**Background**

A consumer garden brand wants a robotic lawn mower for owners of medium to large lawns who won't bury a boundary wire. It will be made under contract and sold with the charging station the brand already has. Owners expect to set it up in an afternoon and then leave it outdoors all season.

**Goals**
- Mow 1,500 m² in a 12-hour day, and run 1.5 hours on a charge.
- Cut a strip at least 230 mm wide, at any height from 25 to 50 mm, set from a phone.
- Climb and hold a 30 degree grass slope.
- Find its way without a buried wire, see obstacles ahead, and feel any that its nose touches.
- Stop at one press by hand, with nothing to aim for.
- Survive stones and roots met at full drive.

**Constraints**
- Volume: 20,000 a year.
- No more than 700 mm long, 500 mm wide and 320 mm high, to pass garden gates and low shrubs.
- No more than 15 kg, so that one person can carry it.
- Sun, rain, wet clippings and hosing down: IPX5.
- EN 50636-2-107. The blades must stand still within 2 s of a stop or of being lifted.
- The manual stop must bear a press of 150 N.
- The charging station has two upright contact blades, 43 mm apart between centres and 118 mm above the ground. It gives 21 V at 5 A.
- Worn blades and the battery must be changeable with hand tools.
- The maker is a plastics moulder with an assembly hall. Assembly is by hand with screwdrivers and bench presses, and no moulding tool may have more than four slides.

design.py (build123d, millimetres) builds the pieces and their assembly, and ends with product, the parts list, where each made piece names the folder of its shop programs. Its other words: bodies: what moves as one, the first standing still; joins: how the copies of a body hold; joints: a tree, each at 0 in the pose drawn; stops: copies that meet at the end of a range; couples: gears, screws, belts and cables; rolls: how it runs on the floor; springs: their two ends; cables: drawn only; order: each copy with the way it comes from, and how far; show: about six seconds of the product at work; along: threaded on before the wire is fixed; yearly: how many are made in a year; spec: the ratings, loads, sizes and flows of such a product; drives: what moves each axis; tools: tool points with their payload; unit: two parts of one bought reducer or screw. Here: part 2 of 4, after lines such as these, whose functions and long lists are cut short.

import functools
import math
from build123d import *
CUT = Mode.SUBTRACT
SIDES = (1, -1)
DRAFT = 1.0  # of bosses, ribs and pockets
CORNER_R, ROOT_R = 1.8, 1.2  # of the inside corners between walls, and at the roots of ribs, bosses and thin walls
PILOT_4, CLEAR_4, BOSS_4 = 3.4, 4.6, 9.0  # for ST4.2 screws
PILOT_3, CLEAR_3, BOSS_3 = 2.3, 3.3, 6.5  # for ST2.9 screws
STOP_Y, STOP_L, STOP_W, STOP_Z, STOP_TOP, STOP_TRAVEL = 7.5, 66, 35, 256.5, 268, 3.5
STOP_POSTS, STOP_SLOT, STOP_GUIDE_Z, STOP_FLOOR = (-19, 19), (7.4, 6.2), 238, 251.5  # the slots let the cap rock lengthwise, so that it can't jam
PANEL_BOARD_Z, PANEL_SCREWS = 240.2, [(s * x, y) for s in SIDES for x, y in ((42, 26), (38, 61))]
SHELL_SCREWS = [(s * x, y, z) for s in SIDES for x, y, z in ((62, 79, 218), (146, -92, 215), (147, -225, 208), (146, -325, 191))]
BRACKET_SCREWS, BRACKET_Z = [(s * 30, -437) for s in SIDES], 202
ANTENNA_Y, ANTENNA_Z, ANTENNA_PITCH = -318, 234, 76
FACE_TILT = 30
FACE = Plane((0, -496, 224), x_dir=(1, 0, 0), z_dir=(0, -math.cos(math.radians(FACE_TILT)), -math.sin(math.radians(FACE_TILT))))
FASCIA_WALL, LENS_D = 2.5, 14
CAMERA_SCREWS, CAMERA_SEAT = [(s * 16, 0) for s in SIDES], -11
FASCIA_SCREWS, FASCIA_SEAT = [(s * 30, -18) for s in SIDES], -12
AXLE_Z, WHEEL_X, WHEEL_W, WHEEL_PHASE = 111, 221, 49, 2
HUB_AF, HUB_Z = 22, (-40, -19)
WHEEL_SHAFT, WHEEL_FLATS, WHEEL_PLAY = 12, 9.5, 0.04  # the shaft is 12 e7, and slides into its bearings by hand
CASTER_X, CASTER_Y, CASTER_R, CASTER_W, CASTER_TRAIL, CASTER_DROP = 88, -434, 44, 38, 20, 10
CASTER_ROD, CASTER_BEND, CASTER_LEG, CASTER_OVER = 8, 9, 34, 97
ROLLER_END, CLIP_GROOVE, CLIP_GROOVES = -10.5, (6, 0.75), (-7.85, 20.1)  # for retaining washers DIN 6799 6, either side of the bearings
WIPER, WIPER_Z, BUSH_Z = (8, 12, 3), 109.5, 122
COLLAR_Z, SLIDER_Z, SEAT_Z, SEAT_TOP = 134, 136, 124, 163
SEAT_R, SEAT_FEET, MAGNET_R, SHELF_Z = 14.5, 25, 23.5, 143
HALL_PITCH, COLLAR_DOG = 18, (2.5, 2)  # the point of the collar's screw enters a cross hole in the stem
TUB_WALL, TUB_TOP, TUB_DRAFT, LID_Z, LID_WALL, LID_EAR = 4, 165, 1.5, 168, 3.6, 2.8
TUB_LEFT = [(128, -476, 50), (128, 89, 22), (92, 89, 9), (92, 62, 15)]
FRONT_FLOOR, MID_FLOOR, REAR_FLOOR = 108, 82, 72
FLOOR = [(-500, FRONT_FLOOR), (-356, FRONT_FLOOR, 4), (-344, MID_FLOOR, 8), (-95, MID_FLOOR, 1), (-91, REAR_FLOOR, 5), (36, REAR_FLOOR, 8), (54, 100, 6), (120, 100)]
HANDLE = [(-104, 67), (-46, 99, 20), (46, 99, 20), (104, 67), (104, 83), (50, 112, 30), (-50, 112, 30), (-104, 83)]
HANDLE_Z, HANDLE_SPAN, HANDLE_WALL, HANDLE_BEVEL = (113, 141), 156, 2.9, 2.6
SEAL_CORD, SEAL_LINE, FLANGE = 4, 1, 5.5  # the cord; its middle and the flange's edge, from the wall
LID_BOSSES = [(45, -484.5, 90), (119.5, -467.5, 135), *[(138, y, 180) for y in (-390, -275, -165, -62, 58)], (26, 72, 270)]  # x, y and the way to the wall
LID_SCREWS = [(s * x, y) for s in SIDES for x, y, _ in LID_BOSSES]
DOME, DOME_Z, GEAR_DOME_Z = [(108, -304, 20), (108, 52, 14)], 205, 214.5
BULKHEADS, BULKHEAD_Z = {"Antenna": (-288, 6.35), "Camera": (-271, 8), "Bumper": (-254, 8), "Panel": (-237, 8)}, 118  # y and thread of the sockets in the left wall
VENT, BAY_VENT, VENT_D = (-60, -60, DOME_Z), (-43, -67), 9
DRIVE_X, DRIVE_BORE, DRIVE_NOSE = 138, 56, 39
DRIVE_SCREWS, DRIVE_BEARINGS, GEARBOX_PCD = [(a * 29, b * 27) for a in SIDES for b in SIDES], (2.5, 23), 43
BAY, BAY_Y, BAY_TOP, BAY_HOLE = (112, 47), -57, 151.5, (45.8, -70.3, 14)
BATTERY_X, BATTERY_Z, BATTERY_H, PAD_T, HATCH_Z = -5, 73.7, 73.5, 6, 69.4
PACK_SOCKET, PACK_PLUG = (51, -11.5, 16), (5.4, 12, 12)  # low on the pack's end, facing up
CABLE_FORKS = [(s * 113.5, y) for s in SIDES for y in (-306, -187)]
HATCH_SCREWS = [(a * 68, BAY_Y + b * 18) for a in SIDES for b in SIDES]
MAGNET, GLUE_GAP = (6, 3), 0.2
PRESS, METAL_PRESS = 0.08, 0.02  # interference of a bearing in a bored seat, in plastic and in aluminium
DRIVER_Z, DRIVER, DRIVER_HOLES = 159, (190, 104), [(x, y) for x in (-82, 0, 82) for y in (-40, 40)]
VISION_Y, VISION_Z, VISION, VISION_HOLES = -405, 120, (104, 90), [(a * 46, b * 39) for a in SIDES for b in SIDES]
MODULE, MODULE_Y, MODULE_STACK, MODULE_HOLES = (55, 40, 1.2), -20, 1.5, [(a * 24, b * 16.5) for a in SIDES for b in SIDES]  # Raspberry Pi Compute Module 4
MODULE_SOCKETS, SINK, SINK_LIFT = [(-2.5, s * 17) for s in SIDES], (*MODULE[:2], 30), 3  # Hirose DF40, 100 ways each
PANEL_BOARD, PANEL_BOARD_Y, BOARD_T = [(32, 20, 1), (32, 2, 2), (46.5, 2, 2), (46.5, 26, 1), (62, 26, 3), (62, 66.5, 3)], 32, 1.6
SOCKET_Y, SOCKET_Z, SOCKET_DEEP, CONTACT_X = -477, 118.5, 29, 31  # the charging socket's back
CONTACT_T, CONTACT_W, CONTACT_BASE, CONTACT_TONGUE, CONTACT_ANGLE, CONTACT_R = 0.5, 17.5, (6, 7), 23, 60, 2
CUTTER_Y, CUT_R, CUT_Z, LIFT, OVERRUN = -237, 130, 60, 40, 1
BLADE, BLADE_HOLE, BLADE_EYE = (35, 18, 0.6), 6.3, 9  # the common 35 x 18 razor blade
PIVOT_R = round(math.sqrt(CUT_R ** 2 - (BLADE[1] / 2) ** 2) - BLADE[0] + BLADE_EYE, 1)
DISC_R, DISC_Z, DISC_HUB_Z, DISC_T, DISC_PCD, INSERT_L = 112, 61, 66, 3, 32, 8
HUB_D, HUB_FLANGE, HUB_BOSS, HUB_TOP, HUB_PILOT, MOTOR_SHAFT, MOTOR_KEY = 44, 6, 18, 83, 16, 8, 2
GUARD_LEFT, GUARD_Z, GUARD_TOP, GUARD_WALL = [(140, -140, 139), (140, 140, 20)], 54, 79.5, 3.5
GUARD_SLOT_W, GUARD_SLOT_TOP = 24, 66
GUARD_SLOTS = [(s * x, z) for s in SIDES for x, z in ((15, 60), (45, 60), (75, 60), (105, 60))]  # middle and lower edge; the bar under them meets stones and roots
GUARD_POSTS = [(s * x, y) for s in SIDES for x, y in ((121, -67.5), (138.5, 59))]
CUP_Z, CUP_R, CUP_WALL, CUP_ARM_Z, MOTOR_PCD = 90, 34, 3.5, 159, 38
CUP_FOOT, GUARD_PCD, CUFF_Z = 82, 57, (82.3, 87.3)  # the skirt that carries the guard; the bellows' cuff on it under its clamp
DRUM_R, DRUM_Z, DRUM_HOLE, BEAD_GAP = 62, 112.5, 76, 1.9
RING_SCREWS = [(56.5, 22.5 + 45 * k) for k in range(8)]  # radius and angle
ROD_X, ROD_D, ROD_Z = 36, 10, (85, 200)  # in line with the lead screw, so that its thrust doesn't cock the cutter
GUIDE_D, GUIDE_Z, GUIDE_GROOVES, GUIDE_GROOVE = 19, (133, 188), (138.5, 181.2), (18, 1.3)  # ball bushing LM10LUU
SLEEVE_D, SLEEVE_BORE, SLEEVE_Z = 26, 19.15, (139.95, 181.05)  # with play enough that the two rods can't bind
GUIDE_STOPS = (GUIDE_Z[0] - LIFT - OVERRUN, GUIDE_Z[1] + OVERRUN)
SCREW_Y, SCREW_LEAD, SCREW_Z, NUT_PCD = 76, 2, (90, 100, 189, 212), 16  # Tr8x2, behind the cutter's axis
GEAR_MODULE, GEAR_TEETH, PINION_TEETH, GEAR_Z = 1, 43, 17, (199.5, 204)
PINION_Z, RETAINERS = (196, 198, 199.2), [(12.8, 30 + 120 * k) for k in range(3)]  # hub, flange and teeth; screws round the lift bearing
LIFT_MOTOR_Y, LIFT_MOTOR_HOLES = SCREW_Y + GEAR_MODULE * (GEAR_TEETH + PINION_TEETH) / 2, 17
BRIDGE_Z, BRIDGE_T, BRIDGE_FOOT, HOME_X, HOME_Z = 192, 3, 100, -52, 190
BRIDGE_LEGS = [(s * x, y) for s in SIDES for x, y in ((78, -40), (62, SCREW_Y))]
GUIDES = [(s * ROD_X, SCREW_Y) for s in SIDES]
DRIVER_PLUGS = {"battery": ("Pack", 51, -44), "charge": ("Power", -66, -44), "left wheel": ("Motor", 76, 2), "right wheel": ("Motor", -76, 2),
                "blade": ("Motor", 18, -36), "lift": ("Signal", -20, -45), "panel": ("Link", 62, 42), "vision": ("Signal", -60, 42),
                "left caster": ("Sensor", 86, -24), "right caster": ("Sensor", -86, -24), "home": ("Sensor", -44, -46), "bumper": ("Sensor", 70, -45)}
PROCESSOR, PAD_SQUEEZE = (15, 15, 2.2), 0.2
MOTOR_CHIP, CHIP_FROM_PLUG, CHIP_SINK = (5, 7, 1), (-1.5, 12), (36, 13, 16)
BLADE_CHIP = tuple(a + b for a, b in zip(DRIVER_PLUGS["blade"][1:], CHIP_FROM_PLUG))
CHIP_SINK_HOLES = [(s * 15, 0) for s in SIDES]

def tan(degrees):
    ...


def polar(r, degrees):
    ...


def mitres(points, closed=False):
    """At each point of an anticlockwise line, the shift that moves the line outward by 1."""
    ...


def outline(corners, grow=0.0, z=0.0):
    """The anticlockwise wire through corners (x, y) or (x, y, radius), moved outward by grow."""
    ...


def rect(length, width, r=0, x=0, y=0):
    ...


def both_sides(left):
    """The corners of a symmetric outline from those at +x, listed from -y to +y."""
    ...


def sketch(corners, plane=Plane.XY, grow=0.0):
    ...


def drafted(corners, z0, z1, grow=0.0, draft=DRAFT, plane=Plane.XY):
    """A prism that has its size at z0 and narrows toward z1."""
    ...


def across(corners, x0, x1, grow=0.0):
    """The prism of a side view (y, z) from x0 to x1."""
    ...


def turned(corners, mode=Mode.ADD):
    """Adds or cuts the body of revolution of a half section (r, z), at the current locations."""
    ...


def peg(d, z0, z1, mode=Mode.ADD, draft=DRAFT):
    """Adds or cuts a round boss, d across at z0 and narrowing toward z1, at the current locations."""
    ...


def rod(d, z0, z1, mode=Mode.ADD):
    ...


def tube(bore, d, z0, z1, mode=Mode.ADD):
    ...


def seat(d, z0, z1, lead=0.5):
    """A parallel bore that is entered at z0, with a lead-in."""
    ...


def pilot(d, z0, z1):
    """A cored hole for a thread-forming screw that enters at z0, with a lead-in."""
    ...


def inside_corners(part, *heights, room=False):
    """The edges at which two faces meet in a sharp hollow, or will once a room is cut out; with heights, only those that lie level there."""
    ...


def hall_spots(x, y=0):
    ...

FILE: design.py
def make_caster_seat():
    """The upper part of a caster's seat: guide, spring seat and shelf of the lift sensor."""
    with BuildPart() as cap:
        peg(2 * SEAT_R + 6.2, SEAT_Z, SEAT_TOP, draft=0.6)
        add(drafted(rect(13, 2 * SEAT_FEET + 12, 6), SEAT_Z, SEAT_Z + 3))
        add(drafted([(10, -13.5), (MAGNET_R + 7, -13.5, 3), (MAGNET_R + 7, 13.5, 3), (10, 13.5)], SHELF_Z, SHELF_Z + 2.5))
        with Locations(hall_spots(MAGNET_R)):
            peg(BOSS_3, SHELF_Z + 1, SHELF_Z - 5)
            pilot(PILOT_3, SHELF_Z + 2.5, SHELF_Z - 6)
        peg(2 * SEAT_R + 0.8, SEAT_Z - 1, SEAT_TOP - 3, CUT)
        fillet(inside_corners(cap.part, SEAT_TOP - 3), ROOT_R)
        add(drafted(rect(12, 10.2, 0, SEAT_R + 1), SEAT_Z - 1, SHELF_Z), mode=CUT)
        peg(14.5, SEAT_TOP - 1, COLLAR_Z + 11)
        peg(CASTER_ROD + 0.2, SEAT_TOP + 1, COLLAR_Z, CUT, -0.5)
        with Locations([(0, s * SEAT_FEET) for s in SIDES]):
            rod(CLEAR_4, SEAT_Z - 1, SEAT_Z + 4, CUT)
    return cap.part


def coil(outer, wire, length):
    with BuildPart() as spring:
        tube(outer - 2 * wire, outer, 0, length)
    return spring.part


CASTER_SPRING = (25, 1.2, SEAT_TOP - 3 - SLIDER_Z - 2)  # outside, wire, fitted length
STOP_SPRING = (14, 1, STOP_TOP - 2.5 - STOP_FLOOR)


def make_caster_spring():
    return coil(*CASTER_SPRING)


def make_stop_spring():
    return coil(*STOP_SPRING)


# ---- Chassis ----

TUB = both_sides(TUB_LEFT)


def side_plane(side, x):
    """On the rear axle, with z outward and y up."""
    return Plane((side * x, 0, AXLE_Z), x_dir=(0, side, 0), z_dir=(side, 0, 0))


def bulkhead_plane(name):
    """On the outside of the tub's left wall, and square to it."""
    return Plane((TUB_LEFT[0][0] - (TUB_TOP - BULKHEAD_Z) * tan(TUB_DRAFT), BULKHEADS[name][0], BULKHEAD_Z), x_dir=(0, 1, 0), z_dir=(1, 0, -tan(TUB_DRAFT)))


def at_cutter(spots):
    return [(x, y + CUTTER_Y) for x, y in spots]


def tub_body(wall=0.0, top=TUB_TOP):
    grow = -wall + (top - TUB_TOP) * tan(TUB_DRAFT)
    return drafted(TUB, top, 60, grow, TUB_DRAFT) & across([*FLOOR, (FLOOR[-1][0], 200), (FLOOR[0][0], 200)], -150, 150, -wall)


def tub_hollows(wall=0.0):
    """The cutter's drum, the battery's bay and the board's towers, which are open below; with wall, their outside."""
    with BuildPart() as hollows:
        with Locations((0, CUTTER_Y)):
            peg(2 * (DRUM_R + wall) + 1.4, MID_FLOOR - 8, DRUM_Z + wall)
        fillet(hollows.faces().sort_by(Axis.Z)[-1].edges(), CORNER_R + 0.7 * wall)
        add(drafted(rect(*BAY, 5, 0, BAY_Y), REAR_FLOOR - 2, BAY_TOP + wall, wall))
        fillet(hollows.faces().sort_by(Axis.Z)[-1].edges(), ROOT_R + 0.7 * wall)
        with Locations([p for p in DRIVER_HOLES if p[0] or p[1] > 0]):
            peg(8.6 + 1.6 * wall, REAR_FLOOR - 2, DRIVER_Z - 14 + wall)
    return hollows.part


def over_handle(grow=0.0):
    """The room over the handle's grip, between its two ends."""
    half, z = HANDLE_SPAN / 2, HANDLE_Z[1]
    return Solid.extrude(sketch([(-half, z, 10), (half, z, 10), (half + 3, z + 40), (-half - 3, z + 40)], Plane.XZ.offset(-72), grow), (0, 50, 0))


def handle_bevel():
    """The room over the chamfer along the grip's top."""
    top, bevel = HANDLE_Z[1] + 0.1, HANDLE_BEVEL
    slope = Solid.make_loft([outline(HANDLE, 0, top - bevel), outline(HANDLE, -bevel, top)], ruled=True)
    return drafted(rect(HANDLE_SPAN - 20, 50, 0, 0, 97), top, top - bevel, 0, 30) - slope


def cable_fork(foot, top):
    """A slotted rib that the cables are laid into."""
    prongs = both_sides([(12.9, foot), (12, top), (6.5, top), (5.9, 135)])
    return Solid.extrude(sketch(prongs, Plane.XZ.offset(-3)), (0, -6, 0)) & across(both_sides([(1.7, foot - 1), (0.85, top + 1)]), -15, 15)


@functools.cache
def make_tub():
    front, mid, rear = (z + TUB_WALL for z in (FRONT_FLOOR, MID_FLOOR, REAR_FLOOR))
    with BuildPart() as room:
        add(tub_body(TUB_WALL, LID_Z + 1))
        fillet(inside_corners(room.part, room=True).filter_by_position(Axis.Z, rear, front), CORNER_R)
        add(tub_hollows(TUB_WALL), mode=CUT)
        fillet(inside_corners(room.part, room=True).filter_by_position(Axis.Z, rear, front), CORNER_R)
        for length, width, x, y, z in [(260, 2.4, 0, CUTTER_Y - 82, mid), (260, 2.4, 0, CUTTER_Y + 132, mid), *[(2.4, 214, s * 105, CUTTER_Y + 25, mid) for s in SIDES],
                                       *[(2.4, 74, s * 42, 5, rear - 2) for s in SIDES]]:
            add(drafted(rect(length, width, 0, x, y), z - 1, z + 10), mode=CUT)
        with Locations(CABLE_FORKS):  # hold the cables along the walls, under the lid
            add(cable_fork(mid - 1, LID_Z - 1.5), mode=CUT)
        fillet(inside_corners(room.part, room=True).filter_by_position(Axis.Z, rear, 130), ROOT_R)
        bosses = [(at_cutter(GUIDES), ROD_D + 6, GUIDE_STOPS[0], mid), (at_cutter([(0, SCREW_Y)]), 12, SCREW_Z[1] - 0.5, mid),
                  (at_cutter(BRIDGE_LEGS), BOSS_4, BRIDGE_FOOT, mid), (at_cutter([polar(*p) for p in RING_SCREWS]), BOSS_3, DRUM_Z + 11, DRUM_Z + 2),
                  (HATCH_SCREWS, BOSS_4, REAR_FLOOR + 16, rear), (DRIVER_HOLES, BOSS_3, DRIVER_Z, DRIVER_Z - 12),
                  ([(x, y + VISION_Y) for x, y in VISION_HOLES], BOSS_3, VISION_Z, front), ([(s * CASTER_X, CASTER_Y) for s in SIDES], 18, BUSH_Z, front),
                  ([(s * CASTER_X, CASTER_Y + k * SEAT_FEET) for s in SIDES for k in SIDES], BOSS_4, BUSH_Z, front)]
        for spots, d, top, floor in bosses:
            with Locations(spots):
                peg(d, top, floor - 1, CUT, -DRAFT)
        fillet(inside_corners(room.part, front, mid, rear, DRUM_Z + TUB_WALL, room=True), ROOT_R)
    with BuildPart() as tub:
        add(tub_body())
        add(drafted(TUB, LID_Z, TUB_TOP - 3.5, FLANGE))
        fillet(inside_corners(tub.part, TUB_TOP - 3.5), CORNER_R)
        for side in SIDES:  # the lid's bosses, each tied to the wall by an ear and two webs
            for x, y, way in LID_BOSSES:
                with Locations(Pos(side * x, y) * Rot(0, 0, way if side > 0 else 180 - way)):
                    peg(BOSS_4 + 1.4, LID_Z, LID_Z - 16)
                    add(drafted(rect(8, 9.4, 0, 4), LID_Z, TUB_TOP - 0.5))
                    add([drafted(rect(13, 2.4, 0, 6.5, s * 3.3), TUB_TOP, LID_Z - 15.5, 0, 0.6) for s in SIDES])
        # the carrying handle between the rear posts, a channel that is open below
        add(drafted(HANDLE, TUB_TOP - 0.5, HANDLE_Z[0], 0.2, 0.7) - over_handle() - handle_bevel())
        channel = drafted(HANDLE, HANDLE_Z[0] - 1, TUB_TOP - 3.5, -HANDLE_WALL, 0.7) - over_handle(HANDLE_WALL + 0.4)
        add(channel.fillet(ROOT_R, inside_corners(channel, room=True).filter_by_position(Axis.Z, HANDLE_Z[0], TUB_TOP)) - tub_body(), mode=CUT)
        for side in SIDES:  # pads of the drives
            with Locations(side_plane(side, DRIVE_X)):
                peg(DRIVE_BORE + 8.6, 0, -13, draft=-DRAFT)
                with Locations(DRIVE_SCREWS):
                    peg(BOSS_4, 0, -13, draft=-DRAFT)
        fillet(inside_corners(tub.part).filter_by_position(Axis.Y, -DRIVE_BORE, DRIVE_BORE).filter_by_position(Axis.Z, REAR_FLOOR, AXLE_Z + DRIVE_BORE / 2 + 6), ROOT_R)
        with Locations(Plane.XZ.offset(-SOCKET_Y)), Locations([(s * CONTACT_X, SOCKET_Z) for s in SIDES]):
            peg(13, 0, -4, draft=-DRAFT)
        add(room.part, mode=CUT)
        add(tub_hollows(), mode=CUT)
        with Locations((BATTERY_X, BAY_Y)):  # ribs that locate the pack
            for rib, foot in [*[(rect(2.6, 6, 0, a * 19, b * 22.6), REAR_FLOOR + 12) for a in SIDES for b in SIDES], (rect(4, 2.4, 0, -50.1), BAY_TOP - 24), (rect(14, 2.4, 0, 55.1), BAY_TOP - 24)]:
                add(drafted(rib, BAY_TOP + 1, foot, 0, 0.6))
        with Locations(bosses[3][0]):  # stops of the bellows' ring
            peg(5.5, DRUM_Z + 1, DRUM_Z - BEAD_GAP)
        groove = drafted(TUB, LID_Z + 1, LID_Z - 0.75 * SEAL_CORD, SEAL_LINE + 2.5) - drafted(TUB, LID_Z + 2, TUB_TOP - 1, SEAL_LINE - 2.5, -DRAFT)
        add(groove.fillet(ROOT_R, groove.faces().sort_by(Axis.Z)[0].edges()), mode=CUT)
        # holes
        for spots, d, z0, z1 in [(LID_SCREWS, PILOT_4, LID_Z, LID_Z - 14), (at_cutter(BRIDGE_LEGS), PILOT_4, BRIDGE_FOOT, mid), (HATCH_SCREWS, PILOT_4, REAR_FLOOR, REAR_FLOOR + 13.5),
                                 (bosses[3][0], PILOT_3, DRUM_Z - BEAD_GAP, DRUM_Z + 8.5), (DRIVER_HOLES, PILOT_3, DRIVER_Z, DRIVER_Z - 10), (bosses[6][0], PILOT_3, VISION_Z, FRONT_FLOOR + 2),
                                 (bosses[8][0], PILOT_4, BUSH_Z, FRONT_FLOOR + 2.2)]:
            with Locations(spots):
                pilot(d, z0, z1)
        with Locations(bosses[0][0]):
            seat(ROD_D + 0.12, GUIDE_STOPS[0], ROD_Z[0])
        with Locations(bosses[1][0]):
            seat(6.25, SCREW_Z[1] - 0.5, SCREW_Z[0] - 2)
        with Locations(bosses[7][0]):
            seat(WIPER[1], BUSH_Z, WIPER_Z)
            rod(CASTER_ROD + 1.2, FRONT_FLOOR - 1, WIPER_Z, CUT)
        with Locations((0, CUTTER_Y)):
            peg(DRUM_HOLE, DRUM_Z - 1, DRUM_Z + 6, CUT, -DRAFT)
        with Locations(BAY_HOLE[:2]):
            peg(BAY_HOLE[2], BAY_TOP - 1, BAY_TOP + 6, CUT, -DRAFT)
        with Locations(BAY_VENT):
            peg(VENT_D, BAY_TOP - 1, BAY_TOP + 6, CUT, -DRAFT)
        for name, (_, d) in BULKHEADS.items():
            with Locations(Plane(bulkhead_plane(name).origin, z_dir=(1, 0, 0))):
                peg(d + 0.45, 1, -TUB_WALL - 1, CUT)
        for side in SIDES:
            with Locations(side_plane(side, DRIVE_X)):
                turned([(0, 0.1), (DRIVE_BORE / 2 + 0.5, 0.1), (DRIVE_BORE / 2 + 0.15, -0.4), (DRIVE_BORE / 2 - 0.1, -17), (0, -17)], CUT)
                with Locations(DRIVE_SCREWS):
                    pilot(PILOT_4, 0, -12.8)
        with Locations(Plane.XZ.offset(-SOCKET_Y)), Locations([(s * CONTACT_X, SOCKET_Z) for s in SIDES]):
            peg(4.5, 1, -8, CUT)
            seat(6.3, 0, -2, 0.3)  # O-ring 4 x 1.5
    return tub.part


@functools.cache
def make_lid():
    """Closes the tub, and carries the shell on hollow towers outside the seal."""
    dome, gears = both_sides(DOME), rect(62, 82, 14, 0, CUTTER_Y + SCREW_Y + 10)
    with BuildPart() as lid:
        add(drafted(TUB, LID_Z, LID_Z + LID_WALL, FLANGE))
        with Locations(LID_SCREWS):
            peg(12, LID_Z, LID_Z + LID_WALL)
        for plan, foot, top in ((dome, LID_Z, DOME_Z), (gears, DOME_Z, GEAR_DOME_Z)):
            add(drafted(plan, foot + 1, top + LID_WALL, LID_WALL, 3))
            fillet(lid.faces().sort_by(Axis.Z)[-1].edges(), CORNER_R + LID_WALL)
        for y in (-455, -420, -340):
            add(drafted(rect(170, 2, 0, 0, y), LID_Z + 1, LID_Z + LID_WALL + 4))
        for x, y, z in SHELL_SCREWS:
            with Locations((x, y)):
                add(drafted(rect(30, 22, 8, -math.copysign(4, x)) if abs(x) > 100 else rect(22, 30, 8, 0, -4), LID_Z, LID_Z + LID_WALL))
                peg(17.5, LID_Z + 1, z)
                peg(12, LID_Z - 1, z - 3, CUT)
                rod(CLEAR_4, z - 4, z + 1, CUT)
        add(drafted(dome, LID_Z - 1, DOME_Z, 0.1, 3), mode=CUT)
        add(drafted(gears, DOME_Z - 1, GEAR_DOME_Z, 0.1, 3), mode=CUT)
        fillet(inside_corners(lid.part, LID_Z + LID_WALL, DOME_Z, DOME_Z + LID_WALL, GEAR_DOME_Z), CORNER_R)
        with Locations(LID_SCREWS):
            peg(8.8, LID_Z + LID_WALL, LID_Z + LID_EAR, CUT, 3)
            rod(CLEAR_4, LID_Z - 1, LID_Z + 5, CUT)
        with Locations(VENT):
            rod(VENT_D, -1, LID_WALL + 1, CUT)
    return lid.part


def make_hatch():
    """Closes the battery's bay from below, and is ribbed against the push of its gasket."""
    plan, under = rect(BAY[0] + 40, 60, 8, 0, BAY_Y), HATCH_Z - 3
    with BuildPart() as hatch:
        add(drafted(plan, HATCH_Z, under - 8))
        add(drafted(plan, under - 9, under, -2.3), mode=CUT)
        for s in SIDES:
            add(drafted(rect(BAY[0] + 37, 2.3, 0, 0, BAY_Y + s * 8), under + 1, under - 8))
        add(drafted(rect(BAY[0] - 1, BAY[1] - 1, 4.5, 0, BAY_Y), HATCH_Z - 1, HATCH_Z + 6, 0, 3))
        add(drafted(rect(BAY[0] - 1, BAY[1] - 1, 4.5, 0, BAY_Y), HATCH_Z + 7, HATCH_Z, -1.8), mode=CUT)
        fillet(inside_corners(hatch.part, HATCH_Z), 0.8)
        fillet(inside_corners(hatch.part), ROOT_R)
        with Locations(HATCH_SCREWS):
            peg(8, HATCH_Z - 1, REAR_FLOOR)
            peg(CLEAR_4, HATCH_Z - 4, REAR_FLOOR + 1, CUT, -DRAFT)
    return hatch.part


GASKET, GASKET_T, PAD = [rect(BAY[0] + 14, 59, 8), rect(BAY[0] - 1, BAY[1] - 1, 4.5)], 4, rect(50, 26, 4)


def make_hatch_gasket():
    with BuildPart() as gasket:
        extrude(sketch(GASKET[0]), GASKET_T)
        extrude(sketch(GASKET[1]), GASKET_T, mode=CUT)
    return gasket.part


def make_battery_pad():
    with BuildPart() as pad:
        extrude(sketch(PAD), PAD_T)
    return pad.part


def make_charge_socket():
    """Two dark pockets behind the slots in the nose; z runs forward from its back."""
    with BuildPart() as socket:
        add(drafted(rect(88, 26, 5), SOCKET_DEEP, 0))
        with Locations([(s * 21.5, 0) for s in SIDES]):
            add(drafted(rect(40, 21, 2.5), SOCKET_DEEP + 0.1, 2.5), mode=CUT)
        rib = both_sides([(11.5, 2), (11.5, 18.3), (8.6, 23.3)])  # catches the contacts' tongues before they are bent for good
        add(Solid.extrude(sketch(rib, Plane.XZ.offset(-2)), (0, -4, 0)) & drafted(rect(23, 2.2), 2, 24))
        fillet(inside_corners(socket.part), ROOT_R)
        with Locations([(s * CONTACT_X, 0) for s in SIDES]):
            rod(4.4, -1, 3, CUT)
    return socket.part


def make_contact():
    """A leaf that the dock's blade wipes: its base lies on z = 0 round its screw, and its tongue rises toward +x."""
    (back, ahead), r, t, a = CONTACT_BASE, CONTACT_R, CONTACT_T, CONTACT_ANGLE
    on_bend = lambda radius, angle: Vector(ahead, r + t) + Vector(polar(radius, angle - 90))
    way = Vector(polar(CONTACT_TONGUE, a))
    with BuildPart() as contact:
        with BuildSketch(Plane.XZ):
            with BuildLine():
                Polyline(on_bend(r, 0), (-back, t), (-back, 0), on_bend(r + t, 0))
                Polyline(on_bend(r, a), on_bend(r, a) + way, on_bend(r + t, a) + way, on_bend(r + t, a))
                for radius in (r, r + t):
                    ThreePointArc(*[on_bend(radius, k * a / 2) for k in range(3)])
            make_face()
        extrude(amount=CONTACT_W / 2, both=True)
        rod(4.3, -1, 1, CUT)
    return contact.part


# ---- Cutter, about its own axis ----

def guard_screws():
    return PolarLocations(GUARD_PCD / 2, 4)

def make_cup():
    """Holds the blade motor, and rides on the two rods and the lead screw by a deep ribbed tray."""
    top, high = CUP_ARM_Z + CUP_WALL, SLEEVE_Z[1]
    r, reach = CUP_R + (top - CUP_Z) * tan(DRAFT), SLEEVE_D / 2 + 1.5
    tray = both_sides([(r, -r, r - 0.5), (r, SCREW_Y)])
    with BuildPart() as cup:
        peg(2 * CUP_R, CUP_Z, top, draft=-DRAFT)
        peg(2 * CUP_R, CUP_Z, CUP_FOOT)
        add(drafted(both_sides([(r + 5, -r - 5, r + 4), (r + 5, 30), (ROD_X + reach, SCREW_Y - 8, 10), (ROD_X + reach, SCREW_Y + reach, reach - 1)]), top, CUP_ARM_Z))
        add(drafted(rect(-HOME_X, 14, 6.5, HOME_X / 2 - 7), top, CUP_ARM_Z))
        add(drafted(tray, top, high, 0, 0.6) - drafted(both_sides([(r, -r, r - 0.5), (r, SCREW_Y + 9)]), top, high + 1, -3.2, -0.6))
        for y in (r - 1.6, SCREW_Y - 16):
            add(drafted(rect(2 * r - 3, 2.8, 0, 0, y), top, high, 0, 0.6))
        add(drafted(rect(2 * ROD_X - 12, 2.8, 0, 0, SCREW_Y + 7.5), CUP_ARM_Z, CUP_ARM_Z - 12, 0, 0.6))
        add(drafted(rect(-HOME_X - r + 1, 2.4, 0, (HOME_X - r + 1) / 2), top, high, 0, 0.6))
        with Locations(GUIDES):
            peg(SLEEVE_D, top - 1, SLEEVE_Z[0], draft=0.6)
            peg(SLEEVE_D, top - 1, high, draft=0.6)
        with Locations((HOME_X, 0)):
            peg(10.2, top - 1, HOME_Z)
        fillet(inside_corners(cup.part).filter_by_position(Axis.Z, top - 0.1, high - 1), ROOT_R)
        add(drafted(rect(14, 20, 0, 0, -r), top + ROOT_R + 0.3, high + 1, 0, -DRAFT).rotate(Axis.Z, 50), mode=CUT)  # the notch for the motor's cable
        with Locations(GUIDES):
            rod(SLEEVE_BORE, SLEEVE_Z[0] - 1, high + 1, CUT)
        with Locations((HOME_X, 0)):
            peg(5.2, HOME_Z, top, CUT)
            seat(MAGNET[0] + GLUE_GAP, HOME_Z, HOME_Z - MAGNET[1], 0.3)
        with Locations([(s * NUT_PCD / 2, SCREW_Y) for s in SIDES]):
            peg(BOSS_3, top - 1, CUP_ARM_Z - 4)
            pilot(PILOT_3, top, CUP_ARM_Z - 5)
        for spot, d in [((0, SCREW_Y), 8.8), *[(polar(*p), 9) for p in RING_SCREWS[1:3]]]:  # for the screw, and for two bosses of the drum
            with Locations(spot):
                peg(d, top + 1, CUP_ARM_Z - 5, CUT)
        peg(2 * CUP_R - 5.6, CUP_FOOT - 1, CUP_Z, CUT)
        with guard_screws():
            peg(BOSS_4, CUP_Z, CUP_FOOT)
            pilot(PILOT_4, CUP_FOOT, CUP_Z + 2.2)
        peg(23.4, CUP_Z + 1, CUP_Z - 5.5)
        peg(2 * (CUP_R - CUP_WALL), CUP_Z + CUP_WALL, top + ROOT_R, CUT, -DRAFT)
        fillet(inside_corners(cup.part, CUP_Z + CUP_WALL), CORNER_R)
        fillet(inside_corners(cup.part, CUP_Z, CUP_ARM_Z), ROOT_R)
        seat(22.15, CUP_Z + CUP_WALL, CUP_Z + 1.3, 0.3)  # the motor's pilot
        seat(18, CUP_Z - 5.5, CUP_Z - 0.5, 0.3)  # shaft seal 10 x 18 x 5
        rod(12, CUP_Z - 1, CUP_Z + 2, CUT)
        with PolarLocations(MOTOR_PCD / 2, 4, 45):
            peg(4.4, CUP_Z - 1, CUP_Z + CUP_WALL + 1, CUT, -DRAFT)
    return cup.part


def make_bridge():
    """Stands on four legs over the cup, and carries the rods' tops, the lead screw and its motor."""
    plan, top = both_sides([(93, -56, 14), (93, 0, 40), (75, SCREW_Y + 21, 8), (22, LIFT_MOTOR_Y + 18, 12)]), BRIDGE_Z + BRIDGE_T
    with BuildPart() as bridge:
        add(drafted(plan, top, BRIDGE_Z - 8))
        add(drafted(plan, BRIDGE_Z - 9, BRIDGE_Z, -2.2), mode=CUT)
        fillet(inside_corners(bridge.part), CORNER_R)
        for s in SIDES:  # ribs take the screw's thrust to the rear legs
            add(drafted(rect(158 - 6 * s, 2.6, 0, 0, SCREW_Y + s * 15), BRIDGE_Z, BRIDGE_Z - 8) & drafted(plan, top, BRIDGE_Z - 9, -1))
        peg(84, top, BRIDGE_Z - 8)
        with Locations(BRIDGE_LEGS):
            peg(18.4, top, BRIDGE_FOOT)
        with Locations(GUIDES):
            peg(ROD_D + 6.5, top - 1, GUIDE_STOPS[1])
            peg(ROD_D + 5.5, top - 1, ROD_Z[1] + 3)
        fillet(inside_corners(bridge.part), ROOT_R)
        peg(79, top + 1, BRIDGE_Z - 9, CUT, -DRAFT)
        with Locations(BRIDGE_LEGS):
            peg(13.4, top + 1, BRIDGE_FOOT + 3, CUT)
            rod(CLEAR_4, BRIDGE_FOOT - 1, BRIDGE_FOOT + 4, CUT)
        with Locations(GUIDES):
            seat(ROD_D + 0.12, GUIDE_STOPS[1], ROD_Z[1] + 0.5)
        with Locations((0, SCREW_Y)):
            peg(25, top, SCREW_Z[2] - 2.5)
            with Locations([polar(*p) for p in RETAINERS]):
                peg(BOSS_3, top - 1, SCREW_Z[2] - 2.5)
                pilot(PILOT_3, top, SCREW_Z[2] - 3)
            seat(19 - PRESS, top, SCREW_Z[2])  # bearing 626
            rod(15.5, SCREW_Z[2] - 3, top, CUT)
        with Locations((0, LIFT_MOTOR_Y)):
            rod(7.1, BRIDGE_Z - 1, top + 1, CUT)
            with Locations([(s * LIFT_MOTOR_HOLES / 2, 0) for s in SIDES]):
                rod(3.3, BRIDGE_Z - 1, top + 1, CUT)
        with Locations(hall_spots(HOME_X)):
            peg(BOSS_3, top - 1, BRIDGE_Z - 3)
            pilot(PILOT_3, top, BRIDGE_Z - 4)
    return bridge.part


def involute(teeth, backlash=0.12):
    """The face of a spur gear of 20 degrees, with a tooth on +x."""
    pitch = GEAR_MODULE * teeth / 2
    base, tip, root = pitch * math.cos(math.radians(20)), pitch + GEAR_MODULE, pitch - 1.25 * GEAR_MODULE
    roll = lambda r: math.sqrt(max(r * r / base ** 2 - 1, 0)) - math.acos(min(base / r, 1))
    half = lambda r: math.degrees((math.pi * GEAR_MODULE / 2 - backlash) / (2 * pitch) + roll(pitch) - roll(r))
    start, edges = max(base, root), []
    for k in range(teeth):
        at = lambda r, side, n=k: polar(r, 360 * n / teeth + side * half(r))
        for side in SIDES:
            edges.append(Edge.make_three_point_arc(*[at(r, side) for r in (start, pitch, tip)]))
            edges += [Edge.make_line(at(root, side), at(start, side))] if start > root else []
        edges += [Edge.make_line(at(tip, -1), at(tip, 1)), Edge.make_line(at(root, 1), at(root, -1, k + 1))]
    return Face(Wire.combine(edges)[0])


def d_section(d, flat):
    with BuildSketch() as section:
        Circle(d / 2)
        with Locations((flat - d / 2, 0)):
            Rectangle(d, d, align=(Align.MIN, Align.CENTER), mode=CUT)
    return section.sketch


def make_lift_gear():
    z0, z1 = GEAR_Z
    with BuildPart() as gear:
        extrude(Plane.XY.offset(z0) * involute(GEAR_TEETH), z1 - z0, dir=(0, 0, 1))
        turned([(5.8, z0 + 2.5), (18, z0 + 2.5), (18.1, z1), (5.7, z1)], CUT)
        peg(10, z0, BRIDGE_Z + BRIDGE_T)
        peg(6.6, BRIDGE_Z + BRIDGE_T, BRIDGE_Z + BRIDGE_T + 1.2, CUT, 12)
        extrude(Plane.XY.offset(BRIDGE_Z) * d_section(6.12, 5.12), 15, mode=CUT)
    return gear.part


def make_lift_pinion():
    """Its hub stands on the shoulder of the shaft's flat, and its flange runs under the gear, so it can't wander."""
    (hub, flange, teeth), top = PINION_Z, GEAR_Z[1]
    with BuildPart() as pinion:
        extrude(Plane.XY.offset(teeth) * involute(PINION_TEETH), top - teeth, dir=(0, 0, 1))
        rod(GEAR_MODULE * (PINION_TEETH + 2.6), flange, teeth)
        peg(8.2, flange, hub)
        turned([(4.1, teeth + 1), (5.6, teeth + 1), (5.7, top), (4, top)], CUT)
        extrude(Plane.XY.offset(hub) * d_section(3.92, 3.42), top - hub, mode=CUT)
    return pinion.part


BELLOWS_T, BEAD_H, FOLDS, FOLD_R = 1.2, 1.8, 6, 1.7
BELLOWS_Z = (CUP_Z - 1 + BELLOWS_T / 2, DRUM_Z - BEAD_GAP + BELLOWS_T / 2)  # middles of the lowest fold and of the flange
FOLD = (BELLOWS_Z[1] - BELLOWS_Z[0]) / FOLDS
CUFF_R = CUP_R - 0.1 + BELLOWS_T / 2
BELLOWS = [(CUFF_R, CUFF_Z[0]), (CUFF_R, BELLOWS_Z[0]), *[(36.2 if k % 2 else 48.3, BELLOWS_Z[0] + FOLD * (k + n)) for k in range(FOLDS) for n in (0, 1)], (61, BELLOWS_Z[1])]


def make_bellows():
    """Seals the cup to the tub's drum by a cuff below and a beaded flange above; drawn folded, it unfolds to two thirds of its length."""
    turns = [0, *[(Vector(b) - Vector(a)).cross(Vector(c) - Vector(b)).Z for a, b, c in zip(BELLOWS, BELLOWS[1:], BELLOWS[2:])], 0]
    sides = [[(r + s * m.X * BELLOWS_T / 2, z + s * m.Y * BELLOWS_T / 2, turn and FOLD_R + math.copysign(BELLOWS_T / 2, s * turn)) for (r, z), m, turn in zip(BELLOWS, mitres(BELLOWS), turns)] for s in SIDES]
    with BuildPart() as bellows:
        turned(sides[0] + sides[1][::-1])
        r, z = 51.5, BELLOWS_Z[1]
        turned([(r - 1.3, z), (r + 1.3, z), (r + 0.6, z + BEAD_H, 0.5), (r - 0.6, z + BEAD_H, 0.5)])
        with Locations([polar(*p) for p in RING_SCREWS]):
            rod(5.8, DRUM_Z - 3, DRUM_Z + 1, CUT)
    return bellows.part


RING, RING_T = (99, 123), 2


def make_bellows_ring():
    with BuildPart() as ring:
        tube(*RING, 0, RING_T)
        with Locations([polar(*p) for p in RING_SCREWS]):
            rod(CLEAR_3, 0, RING_T, CUT)
    return ring.part


GUARD = both_sides(GUARD_LEFT)


def guard_body(wall=0.0):
    with BuildPart() as body:
        add(drafted(GUARD, GUARD_Z - wall, GUARD_TOP - wall, -wall, 2))
        turned([(0, GUARD_TOP - 1 - wall), (57 - 0.4 * wall, GUARD_TOP - 1 - wall), (46 - 0.4 * wall, CUP_FOOT - wall), (0, CUP_FOOT - wall)])
    return body.part


def make_guard():
    with BuildPart() as guard:
        add(guard_body())
        with Locations(GUARD_POSTS):
            peg(5.6, GUARD_Z, GUARD_TOP, draft=2)
        peg(28.4, CUP_FOOT, CUP_Z - 2)  # a collar centres it on the cup, and two pegs clock it on a boss
        with Locations([(s * (BOSS_4 / 2 + 2), GUARD_PCD / 2 - 1) for s in SIDES]):
            peg(3.6, CUP_FOOT, CUP_FOOT + 4, draft=3)
        add(guard_body(GUARD_WALL), mode=CUT)
        fillet(inside_corners(guard.part, GUARD_TOP - GUARD_WALL), CORNER_R)
        fillet(inside_corners(guard.part, CUP_FOOT).sort_by(SortBy.LENGTH)[-1], ROOT_R)
        peg(23.4, CUP_FOOT - GUARD_WALL - 1, CUP_Z, CUT, -DRAFT)
        with guard_screws():
            peg(CLEAR_4, CUP_FOOT - GUARD_WALL - 1, CUP_FOOT + 1, CUT, -DRAFT)
        for x, low in GUARD_SLOTS:
            add(drafted(rect(GUARD_SLOT_W, GUARD_SLOT_TOP - low - 1, 1.5, x, (low + GUARD_SLOT_TOP) / 2), 60, 150, 0, -0.6, Plane.XZ), mode=CUT)
    return guard.part


HUB_SEAT = DISC_HUB_Z + DISC_T


def make_disc_hub():
    """Keyed on the motor's shaft (key DIN 6885 2 x 2)."""
    with BuildPart() as hub:
        turned([(0, DISC_HUB_Z), (HUB_PILOT / 2 - 0.5, DISC_HUB_Z), (HUB_PILOT / 2, DISC_HUB_Z + 0.5), (HUB_PILOT / 2, HUB_SEAT), (HUB_D / 2, HUB_SEAT),
                (HUB_D / 2, HUB_SEAT + HUB_FLANGE), (HUB_BOSS / 2, HUB_SEAT + HUB_FLANGE), (HUB_BOSS / 2, HUB_TOP - 0.5), (HUB_BOSS / 2 - 0.5, HUB_TOP), (0, HUB_TOP)])
        seat(MOTOR_SHAFT, HUB_TOP, DISC_HUB_Z, 0.3)
        extrude(sketch(rect(MOTOR_SHAFT / 2 + 1, MOTOR_KEY, 0, MOTOR_SHAFT / 4 + 0.5), Plane.XY.offset(DISC_HUB_Z)), HUB_TOP - DISC_HUB_Z, mode=CUT)
        with PolarLocations(DISC_PCD / 2, 3, 60):
            rod(4, HUB_SEAT, HUB_SEAT + HUB_FLANGE, CUT)  # M4
    return hub.part


def make_disc():
    """The dished blade disc."""
    under = [(HUB_PILOT / 2 + 0.1, DISC_HUB_Z), (34, DISC_HUB_Z), (74, DISC_Z), (DISC_R, DISC_Z)]
    with BuildPart() as disc:
        turned([*under, (DISC_R - 0.1, DISC_Z + 6), (DISC_R - 2.3, DISC_Z + 6), *[(min(r, DISC_R - 2.4), z + DISC_T) for r, z in reversed(under)]])
        with PolarLocations(0, 6):
            add(drafted(rect(DISC_R - 47, 2, 0, (DISC_R + 43) / 2), DISC_Z + 1, DISC_Z + 7.5))
        turned([(0, DISC_Z - 1), (74, DISC_Z - 1), *under[2:0:-1], (0, DISC_HUB_Z)], CUT)
        with PolarLocations(PIVOT_R, 3):
            peg(11, DISC_Z + 1, DISC_Z + INSERT_L + 1)
            rod(5, DISC_Z, DISC_Z + INSERT_L + 1, CUT)  # the insert ends flush, so the screw's shoulder bears on brass
        with PolarLocations(DISC_PCD / 2, 3, 60):
            rod(4.4, DISC_HUB_Z - 1, HUB_SEAT + 1, CUT)
    return disc.part


BLADE_BEVEL = 20


def make_blade():
    """About its pivot, pointing along x; both long edges cut."""
    length, width, t = BLADE
    run = t / tan(BLADE_BEVEL)
    with BuildPart() as blade:
        add(across([(-width / 2, 0), (width / 2, 0), (width / 2 - run, t), (-width / 2 + run, t)], -BLADE_EYE, length - BLADE_EYE))
        rod(BLADE_HOLE, -1, 1, CUT)
    return blade.part


PIVOT_HEAD, PIVOT_SHOULDER, PIVOT_THREAD, PIVOT_RELIEF, PIVOT_SOCKET = (11, 2.5), (6, DISC_Z - CUT_Z), (4, 7.5), (3.1, 1.1), (3, 2)


def make_blade_screw():
    """Shoulder screw M4, with the shoulder's face on z = 0 and the shank toward -z."""
    (head, high), (shoulder, step), (d, length) = PIVOT_HEAD, PIVOT_SHOULDER, PIVOT_THREAD
    with BuildPart() as screw:
        turned([(0, -length), (d / 2, -length), (d / 2, 0), (shoulder / 2, 0), (shoulder / 2, step), (head / 2, step), (head / 2, step + high - 1), (head / 2 - 1.5, step + high), (0, step + high)])
        tube(PIVOT_RELIEF[0], d + 1, -PIVOT_RELIEF[1], 0, CUT)  # lets the shoulder seat on the insert
        with BuildSketch(Plane.XY.offset(step + high)):
            RegularPolygon(PIVOT_SOCKET[0] / 2, 6, major_radius=False)
        extrude(amount=-PIVOT_SOCKET[1], mode=CUT)
    return screw.part


# ---- Boards and what belongs to them ----

def bare_board(corners, *holes):
    """Each of holes is a diameter and its places."""
    with BuildPart() as board:
        extrude(sketch(corners), BOARD_T)
        for d, spots in holes:
            with Locations(spots):
                rod(d, 0, BOARD_T, CUT)
    return board.part


def on_panel_board(spots):
    return [(x, y - PANEL_BOARD_Y, *r) for x, y, *r in spots]


DRIVER_SINK_HOLES = [(BLADE_CHIP[0] + x, BLADE_CHIP[1] + y) for x, y in CHIP_SINK_HOLES]
VISION_SINK_HOLES = [(x, y + MODULE_Y) for x, y in MODULE_HOLES]


def make_driver_board():
    _, x, y = DRIVER_PLUGS["charge"]
    return bare_board(rect(*DRIVER, 3), (3.2, DRIVER_HOLES + DRIVER_SINK_HOLES), (1.7, [(x + 3.96 * k, y + 0.55) for k in (-1, 0, 1)]))  # JST VH


def make_vision_board():
    return bare_board(rect(*VISION, 3), (3.2, VISION_HOLES), (2.7, VISION_SINK_HOLES))


def make_panel_board():
    """Its two arms carry the stop switches."""
    return bare_board(on_panel_board(both_sides(PANEL_BOARD)), (3.2, on_panel_board(PANEL_SCREWS)))


SINK_BASE, SINK_FIN = 5, 2
SINK_FINS = [(SINK[0] - SINK_FIN) * (k / 9 - 0.5) for k in range(10)]


def sink_section():
    width, _, high = SINK
    comb = [(x + a * SINK_FIN / 2, z) for x in SINK_FINS[::-1] for a, z in ((1, SINK_BASE), (1, high), (-1, high), (-1, SINK_BASE))]
    return [(-width / 2, 0), (width / 2, 0), *comb[1:-1]]


def make_heat_sink():
    with BuildPart() as sink:
        extrude(sketch(sink_section(), Plane.XZ), SINK[1] / 2, both=True)
        with Locations(MODULE_HOLES):
            rod(2.5, 0, SINK_BASE, CUT)  # M2.5
    return sink.part


GROUND_PLANE, GROUND_T = rect(92, 84, 10), 0.8


def make_ground_plane():
    with BuildPart() as plane:
        extrude(sketch(GROUND_PLANE), GROUND_T)
        with Locations([(s * ANTENNA_PITCH / 2, 0) for s in SIDES]):
            rod(CLEAR_3, 0, GROUND_T, CUT)
    return plane.part


BRACKET_T, BRACKET_R, BRACKET_W, BRACKET_TAIL = 1.5, 2, 76, 8
BRACKET_ANGLE = 90 - FACE_TILT


def bracket_sizes():
    """From the screws in the foot to the bend, and from the bend's end to the screws in the leg."""
    hole = FACE.from_local_coords((0, FASCIA_SCREWS[0][1], FASCIA_SEAT))
    slant = (hole.Z - BRACKET_Z) / math.sin(math.radians(BRACKET_ANGLE))
    setback = (BRACKET_R + BRACKET_T) * tan(BRACKET_ANGLE / 2)
    return BRACKET_SCREWS[0][1] - hole.Y - slant * math.cos(math.radians(BRACKET_ANGLE)) - setback, slant - setback


def make_camera_bracket():
    """Its foot lies on z = 0 round its two screws, and its leg rises toward +x."""
    (foot, leg), r, t, a = bracket_sizes(), BRACKET_R, BRACKET_T, BRACKET_ANGLE
    on_bend = lambda radius, angle: Vector(foot, r + t) + Vector(polar(radius, angle - 90))
    way = Vector(polar(1, a))
    with BuildPart() as bracket:
        with BuildSketch(Plane.XZ):
            with BuildLine():
                Polyline(on_bend(r, 0), (-BRACKET_TAIL, t), (-BRACKET_TAIL, 0), on_bend(r + t, 0))
                Polyline(on_bend(r, a), on_bend(r, a) + way * (leg + 6), on_bend(r + t, a) + way * (leg + 6), on_bend(r + t, a))
                for radius in (r, r + t):
                    ThreePointArc(*[on_bend(radius, k * a / 2) for k in range(3)])
            make_face()
        extrude(amount=BRACKET_W / 2, both=True)
        eye = on_bend(r + t, a) + way * leg
        for plane, spots in ((Plane.XY, BRACKET_SCREWS), (Plane((eye.X, 0, eye.Y), x_dir=(way.X, 0, way.Y), z_dir=(-way.Y, 0, way.X)), FASCIA_SCREWS)):
            with Locations(plane), Locations([(0, x) for x, _ in spots]):
                rod(CLEAR_3, -1, t + 1, CUT)
    return bracket.part


STUD_HEAD, STUD_KNURL, STUD_THREAD = (6, 1.7), (3.1, 3.4), (3, 8.5)


def make_rain_stud():
    """Knurled below its O-ring so that it doesn't turn with its nut M3."""
    (head, high), (knurl, grip), (d, length) = STUD_HEAD, STUD_KNURL, STUD_THREAD
    with BuildPart() as stud:
        turned([(0, -length), (d / 2, -length), (d / 2, -grip), (knurl / 2, -grip), (knurl / 2, 0), (head / 2, 0), (head / 2, high - 0.7), (head / 2 - 1, high), (0, high)])
    return stud.part


POST_HEAD, POST_SHANK, POST_THREAD, POST_SOCKET = (8, 3), 7.5, (4, 20.5), (3, 2)


def make_contact_stud():
    """Takes the charge through the tub's wall: its leaf is soldered under its head, and an O-ring seals on its plain shank."""
    (head, high), (d, length) = POST_HEAD, POST_THREAD
    with BuildPart() as stud:
        turned([(0, -length), (d / 2, -length), (d / 2, 0), (head / 2, 0), (head / 2, high - 0.6), (head / 2 - 0.6, high), (0, high)])
        with BuildSketch(Plane.XY.offset(high)):
            RegularPolygon(POST_SOCKET[0] / 2, 6, major_radius=False)
        extrude(amount=-POST_SOCKET[1], mode=CUT)
    return stud.part


# ---- Bought parts, modelled to their outer sizes ----

def lathe(*corners):
    with BuildPart() as part:
        turned(corners)
    return part.part


def ring(bore, d, length):
    return lathe((bore / 2, 0), (d / 2, 0), (d / 2, length), (bore / 2, length))


def pan_screw(d, length, head, high, point):
    with BuildPart() as screw:
        turned([(0, -length), (d / 2 - 0.4 * point, -length), (d / 2, -length + point), (d / 2, 0), (head / 2, 0), (head / 2, 0.55 * high), (0.32 * head, high), (0, high)])
        with Locations((0, 0, high)), PolarLocations(0, 2, 0, 180):
            Box(0.5 * head, 0.12 * head, high, mode=CUT)
    return screw.part


def tapping(d, length):
    return pan_screw(d, length, 1.9 * d, 0.83 * d, 0.8 * d)


def machine_screw(d, length):
    return pan_screw(d, length, {2.5: 5, 3: 5.6, 4: 8}[d], {2.5: 2.1, 3: 2.4, 4: 3.1}[d], 0.12 * d)


def cap_screw(d, length):
    with BuildPart() as screw:
        turned([(0, -length), (0.39 * d, -length), (d / 2, 0.12 * d - length), (d / 2, 0), (0.875 * d, 0), (0.875 * d, 0.9 * d), (0.79 * d, d), (0, d)])
        with BuildSketch(Plane.XY.offset(d)):
            RegularPolygon(0.375 * d, 6, major_radius=False)
        extrude(amount=-0.55 * d, mode=CUT)
    return screw.part


def lock_nut(d):
    flats, body, high = {4: (7, 3.2, 5), 6: (10, 5.2, 7), 8: (13, 6.8, 9.2)}[d]
    with BuildPart() as nut:
        with BuildSketch():
            RegularPolygon(flats / 2, 6, major_radius=False)
        extrude(amount=body)
        peg(0.94 * flats, body, high, draft=20)
        rod(d, 0, high, CUT)
    return nut.part


def hex_nut(d, flats, high):
    with BuildPart() as nut:
        with BuildSketch():
            RegularPolygon(flats / 2, 6, major_radius=False)
        extrude(amount=high)
        rod(d, 0, high, CUT)
    return nut.part


def make_e_clip():
    """DIN 6799 6, open toward +x."""
    with BuildPart() as clip:
        tube(CLIP_GROOVE[0], 12, 0, 0.7)
        extrude(sketch(rect(7, 5.2, 0, 3.5)), 0.7, mode=CUT)
    return clip.part


def disc_magnet(d, high):
    return lathe((0, 0), (d / 2, 0), (d / 2, high), (0, high))


def bearing(bore, d, width):
    """Its inner and its outer ring."""
    split_d = bore + 0.32 * (d - bore)
    return ring(bore, split_d, width), ring(split_d + 0.4, d, width)


def shaft_seal(bore, d, width):
    """Drawn as it sits: its rubber case is sold 0.3 over size, and its lip under."""
    t = min(1.2, (d - bore) / 6)
    return lathe((bore / 2, 0), (d / 2, 0), (d / 2, width), (d / 2 - t, width), (d / 2 - t, t), (bore / 2 + t, t), (bore / 2 + t, width - 1), (bore / 2, width - 1))


def make_gearmotor():
    """Planetary gearbox of 50 on a brushless motor of 42 with a brake of 40 behind it; its face is on z = 0."""
    with BuildPart() as case:
        turned([(0, -135), (19, -135), (20, -134), (20, -110), (21, -110), (21, -48), (25, -48), (25, -0.5), (24.5, 0), (14.95, 0), (14.95, 2), (0, 2)])
        rod(WHEEL_SHAFT + 0.1, -20, 2, CUT)
        with PolarLocations(GEARBOX_PCD / 2, 4, 45):
            rod(4, -10, 0, CUT)
    return case.part


SHAFT_STEPS = [WHEEL_X + z - DRIVE_X for z in (HUB_Z[0], HUB_Z[1] - 0.5, -2.5)]  # flats, thread and end


def make_gearmotor_shaft():
    (flats, thread, end), r = SHAFT_STEPS, (WHEEL_SHAFT - WHEEL_PLAY) / 2
    with BuildPart() as shaft:
        turned([(0, -20), (r, -20), (r, thread - 0.5), (r - 0.5, thread), (4, thread), (4, end - 0.8), (3.2, end), (0, end)])
        with Locations([(0, s * (WHEEL_FLATS / 2 + 2), (flats + thread) / 2) for s in SIDES]):
            Box(WHEEL_SHAFT, 4, thread - flats, mode=CUT)
    return shaft.part


MOTOR_Z = CUP_Z + CUP_WALL


def make_blade_motor():
    with BuildPart() as case:
        turned([(0, MOTOR_Z - 2), (11, MOTOR_Z - 2), (11, MOTOR_Z), (28, MOTOR_Z), (28.5, MOTOR_Z + 0.5), (28.5, MOTOR_Z + 55), (27, MOTOR_Z + 57), (0, MOTOR_Z + 57)])
        rod(10.1, MOTOR_Z - 2, MOTOR_Z + 30, CUT)
        with PolarLocations(MOTOR_PCD / 2, 4, 45):
            rod(4, MOTOR_Z, MOTOR_Z + 10, CUT)
    return case.part


def make_blade_motor_shaft():
    end, r = DISC_HUB_Z + 1, MOTOR_SHAFT / 2 - 0.01
    with BuildPart() as shaft:
        turned([(0, end), (r - 0.4, end), (r, end + 0.4), (r, HUB_TOP), (5, HUB_TOP), (5, MOTOR_Z + 30), (0, MOTOR_Z + 30)])
        extrude(sketch(rect(MOTOR_KEY, MOTOR_KEY - 0.02, 0, r - 0.2), Plane.XY.offset(end + 3)), 10)
        rod(4, end, end + 12, CUT)
    return shaft.part


def make_lift_motor():
    with BuildPart() as case:
        turned([(0, -62), (11, -62), (11, -54), (12.2, -54), (12.2, -22), (12.5, -22), (12.5, 0), (3.5, 0), (3.5, 2.5), (0, 2.5)])
        rod(4.1, -10, 2.5, CUT)
        with Locations([(s * LIFT_MOTOR_HOLES / 2, 0) for s in SIDES]):
            rod(3, -6, 0, CUT)
    return case.part


def make_lift_motor_shaft():
    with BuildPart() as shaft:
        rod(4, -10, 4)
        extrude(Plane.XY.offset(4) * d_section(4, 3.5), GEAR_Z[1] - BRIDGE_Z - 4)
    return shaft.part


def make_lead_screw():
    foot, start, stop, end = SCREW_Z
    with BuildPart() as screw:
        turned([(0, foot), (2.5, foot), (3, foot + 0.5), (3, start), (4, start), (4, stop), (3, stop), (3, BRIDGE_Z + BRIDGE_T), (0, BRIDGE_Z + BRIDGE_T)])
        extrude(Plane.XY.offset(BRIDGE_Z + BRIDGE_T) * d_section(6, 5), end - BRIDGE_Z - BRIDGE_T)
    return screw.part


def make_lead_nut():
    with BuildPart() as nut:
        turned([(4.05, 0), (11, 0), (11, 3.5), (5.1, 3.5), (5.1, 15), (4.05, 15)])
        with PolarLocations(NUT_PCD / 2, 4):
            rod(3.5, 0, 3.5, CUT)
    return nut.part


def make_collar():
    """DIN 705 A8, with its M4 hole along x."""
    with BuildPart() as collar:
        tube(CASTER_ROD + 0.04, 16, 0, 8)
        with Locations(Plane((0, 0, 4), z_dir=(1, 0, 0))):
            rod(4, 0, 9, CUT)
    return collar.part


def make_hall_sensor():
    with BuildPart() as sensor:
        extrude(sketch(rect(11, HALL_PITCH + 7, 3)), 3)
        with Locations(hall_spots(0)):
            rod(3.2, 0, 3, CUT)
    return sensor.part


def make_battery():
    """Ten upright 18650 cells in their sleeve, under the protection board, with a socket on one end."""
    with BuildPart() as pack:
        with GridLocations(19, 19, 5, 2):
            rod(19.6, 0, 67)
        extrude(sketch(rect(76, 19)), 67)
        extrude(sketch(rect(95.6, 38.6, 9), Plane.XY.offset(67)), BATTERY_H - 67)
        (x, y, z), (length, width, high) = PACK_SOCKET, PACK_PLUG
        extrude(sketch(rect(length + 3, width, 1, x - 1.5, y), Plane.XY.offset(z)), -high)
        extrude(sketch(rect(length - 1.4, width - 1.4, 0.6, x, y), Plane.XY.offset(z)), -high / 2, mode=CUT)
    return pack.part


def make_seal_cord():
    path = outline(TUB, SEAL_LINE, LID_Z - 0.25 * SEAL_CORD)
    with BuildPart() as cord:
        with BuildSketch(Plane(path @ 0, z_dir=path % 0)):
            Circle(SEAL_CORD / 2)
        sweep(path=path)
    return cord.part


def make_camera():
    with BuildPart() as camera:
        extrude(sketch(rect(40, 20, 2), Plane.XY.offset(CAMERA_SEAT)), -BOARD_T)
        rod(LENS_D - 0.5, CAMERA_SEAT, -4.65)
        with Locations(CAMERA_SCREWS):
            rod(3.2, CAMERA_SEAT - 2, CAMERA_SEAT, CUT)
    return camera.part


def make_satellite_antenna():
    with BuildPart() as antenna:
        turned([(0, 0), (31, 0), (31, 12), (27, 19, 5), (0, 21)])
        extrude(sketch(rect(ANTENNA_PITCH + 10, 12, 5)), 2)
        with Locations([(s * ANTENNA_PITCH / 2, 0) for s in SIDES]):
            rod(CLEAR_3, 0, 2, CUT)
    return antenna.part


def make_grommet(lead, wall):
    """Slit on one side, so that it goes round a lead that has its plugs; drawn as it sits."""
    r = BAY_HOLE[2] / 2
    return lathe((lead / 2, -2), (r - 0.3, -2), (r + 1, 0), (r, 0), (r, wall), (r + 1.5, wall), (r + 1.5, wall + 2), (lead / 2, wall + 2))


def make_vent(wall):
    r = VENT_D / 2
    return lathe((2.5, -2), (r + 0.7, -2), (r + 1.5, 0), (r, 0), (r, wall), (8, wall), (8, wall + 2.5), (7, wall + 3.5), (0, wall + 3.5), (0, wall + 2), (2.5, wall + 2))


BULKHEAD_BACK, BULKHEAD_NOSE, BULKHEAD_GROOVE, MATE_Z = -15, 10, 1.15, (4, 14, 34)  # the plug's coupling nut, body and end


def make_bulkhead(d):
    """A socket that is fitted from inside, with an O-ring in its flange; the wall's outside is z = 0."""
    with BuildPart() as socket:
        with BuildSketch(Plane.XY.offset(-TUB_WALL)):
            RegularPolygon(d / 2 + 3, 6, major_radius=False, rotation=30)
        extrude(amount=-3)
        tube(d, d + 3.9, -TUB_WALL - BULKHEAD_GROOVE, -TUB_WALL, CUT)
        rod(d, BULKHEAD_BACK, BULKHEAD_NOSE)
    return socket.part


def make_mate(d):
    """The plug that is screwed onto it."""
    start, body, end = MATE_Z
    return lathe((d / 2, start), (d / 2 + 1.2, start), (d / 2 + 1.2, body), (d / 2 + 0.6, body), (d / 2 + 0.4, end - 7), (d / 2 - 1, end), (0, end), (0, BULKHEAD_NOSE + 0.5), (d / 2, BULKHEAD_NOSE + 0.5))


def make_ear_clamp():
    """Drawn shut, sunk 0.2 into the cuff."""
    r, (low, high) = CUFF_R + BELLOWS_T / 2 - 0.2, CUFF_Z
    with BuildPart() as clamp:
        tube(2 * r, 2 * r + 1.2, low, high)
        extrude(sketch(rect(8, 3.4, 1, 0, -r - 2), Plane.XY.offset(low)), high - low)
        extrude(sketch(rect(6.8, 2, 0.4, 0, -r - 2.1), Plane.XY.offset(low)), high - low, mode=CUT)
    return clamp.part


def make_compute_module():
    """Its two connectors stand on z = 0."""
    length, width, t = MODULE
    with BuildPart() as module:
        extrude(sketch(rect(length, width, 3), Plane.XY.offset(MODULE_STACK)), t)
        extrude(sketch(rect(*PROCESSOR[:2]), Plane.XY.offset(MODULE_STACK + t)), PROCESSOR[2])
        for spot in MODULE_SOCKETS:
            extrude(sketch(rect(22.6, 3.4, 0, *spot)), MODULE_STACK)
        with Locations(MODULE_HOLES):
            rod(2.7, MODULE_STACK, MODULE_STACK + t, CUT)
    return module.part

def make_chip_sink():
    length, width, high = CHIP_SINK
    with BuildPart() as sink:
        extrude(sketch(rect(length, width)), SINK_BASE)
        with BuildSketch(), GridLocations(4.4, 0, 6, 1):
            Rectangle(1.2, width)
        extrude(amount=high)
        with Locations(CHIP_SINK_HOLES):
            rod(3, 0, SINK_BASE, CUT)
    return sink.part


def thermal_pad(chip):
    return slab(*chip[:2], round((SINK_LIFT - chip[2]) / (1 - PAD_SQUEEZE), 2))


def make_ball_bushing():
    with BuildPart() as bushing:
        tube(ROD_D + 0.02, GUIDE_D, *GUIDE_Z)
        for z in GUIDE_GROOVES:
            tube(GUIDE_GROOVE[0], GUIDE_D + 1, z, z + GUIDE_GROOVE[1], CUT)
    return bushing.part


def make_circlip():
    with BuildPart() as clip:
        tube(GUIDE_GROOVE[0], GUIDE_GROOVE[0] + 4.4, 0.05, GUIDE_GROOVE[1] - 0.05)
        extrude(sketch(rect(5, 2, 0, GUIDE_GROOVE[0] / 2 + 1)), GUIDE_GROOVE[1], mode=CUT)
    return clip.part


def ring_terminal(bore, d, t, barrel):
    """Its eye lies on z = 0, and its barrel points along x."""
    with BuildPart() as terminal:
        extrude(sketch(rect(d, barrel, 0, d / 2)), t)
        rod(d, 0, t)
        rod(bore, 0, t, CUT)
        with Locations(Plane((0, 0, barrel / 2), z_dir=(1, 0, 0))):
            rod(barrel - 0.1, 0.8 * d, 1.7 * d)
    return terminal.part


def make_battery_plug():
    length, width, high = PACK_PLUG
    with BuildPart() as plug:
        extrude(sketch(rect(length, width, 1)), high)
        extrude(sketch(rect(length - 1.38, width - 1.38, 0.6)), -high / 2)
    return plug.part


def slab(length, width, high):
    with BuildPart() as part:
        extrude(sketch(rect(length, width, 0.5)), high)
    return part.part


def o_ring(bore, cord):
    with BuildPart() as part:
        Torus((bore + cord) / 2, cord / 2)
    return part.part


# ---- Places ----

def facing(at, way=(0, 0, 1)):
    """Where a screw or washer bears, with z toward its head."""
    return Plane(at, z_dir=way).location


UP, DOWN, AHEAD, BACK = (0, 0, 1), (0, 0, -1), (0, -1, 0), (0, 1, 0)
CUTTER = Pos(0, CUTTER_Y)
WHEELS = [Pos(0, 0, AXLE_Z) * Rot(WHEEL_PHASE, 0, 0) * Pos(0, 0, -AXLE_Z) * side_plane(s, WHEEL_X).location for s in SIDES]
DRIVES = [side_plane(s, DRIVE_X).location for s in SIDES]
CASTERS = [Pos(s * CASTER_X, CASTER_Y) for s in SIDES]
SEATS = [at * Rot(0, 0, 90 + 90 * s) for at, s in zip(CASTERS, SIDES)]
ROLLERS = [at * Plane((0, CASTER_TRAIL, CASTER_R), x_dir=(0, s, 0), z_dir=(s, 0, 0)).location for at, s in zip(CASTERS, SIDES)]
SOCKET = Plane((0, SOCKET_Y, SOCKET_Z), x_dir=(1, 0, 0), z_dir=AHEAD).location
CONTACTS = [SOCKET * Pos(s * CONTACT_X, 0, 2.5) * Rot(0, 0, 90 + 90 * s) for s in SIDES]
PIVOTS = [Rot(0, 0, 120 * k) * Pos(PIVOT_R, 0) for k in range(3)]
LIFT_SCREW, LIFT_MOTOR = CUTTER * Pos(0, SCREW_Y), CUTTER * Pos(0, LIFT_MOTOR_Y)
VISION_BOARD, STOP = Pos(0, VISION_Y, VISION_Z), Pos(0, STOP_Y)
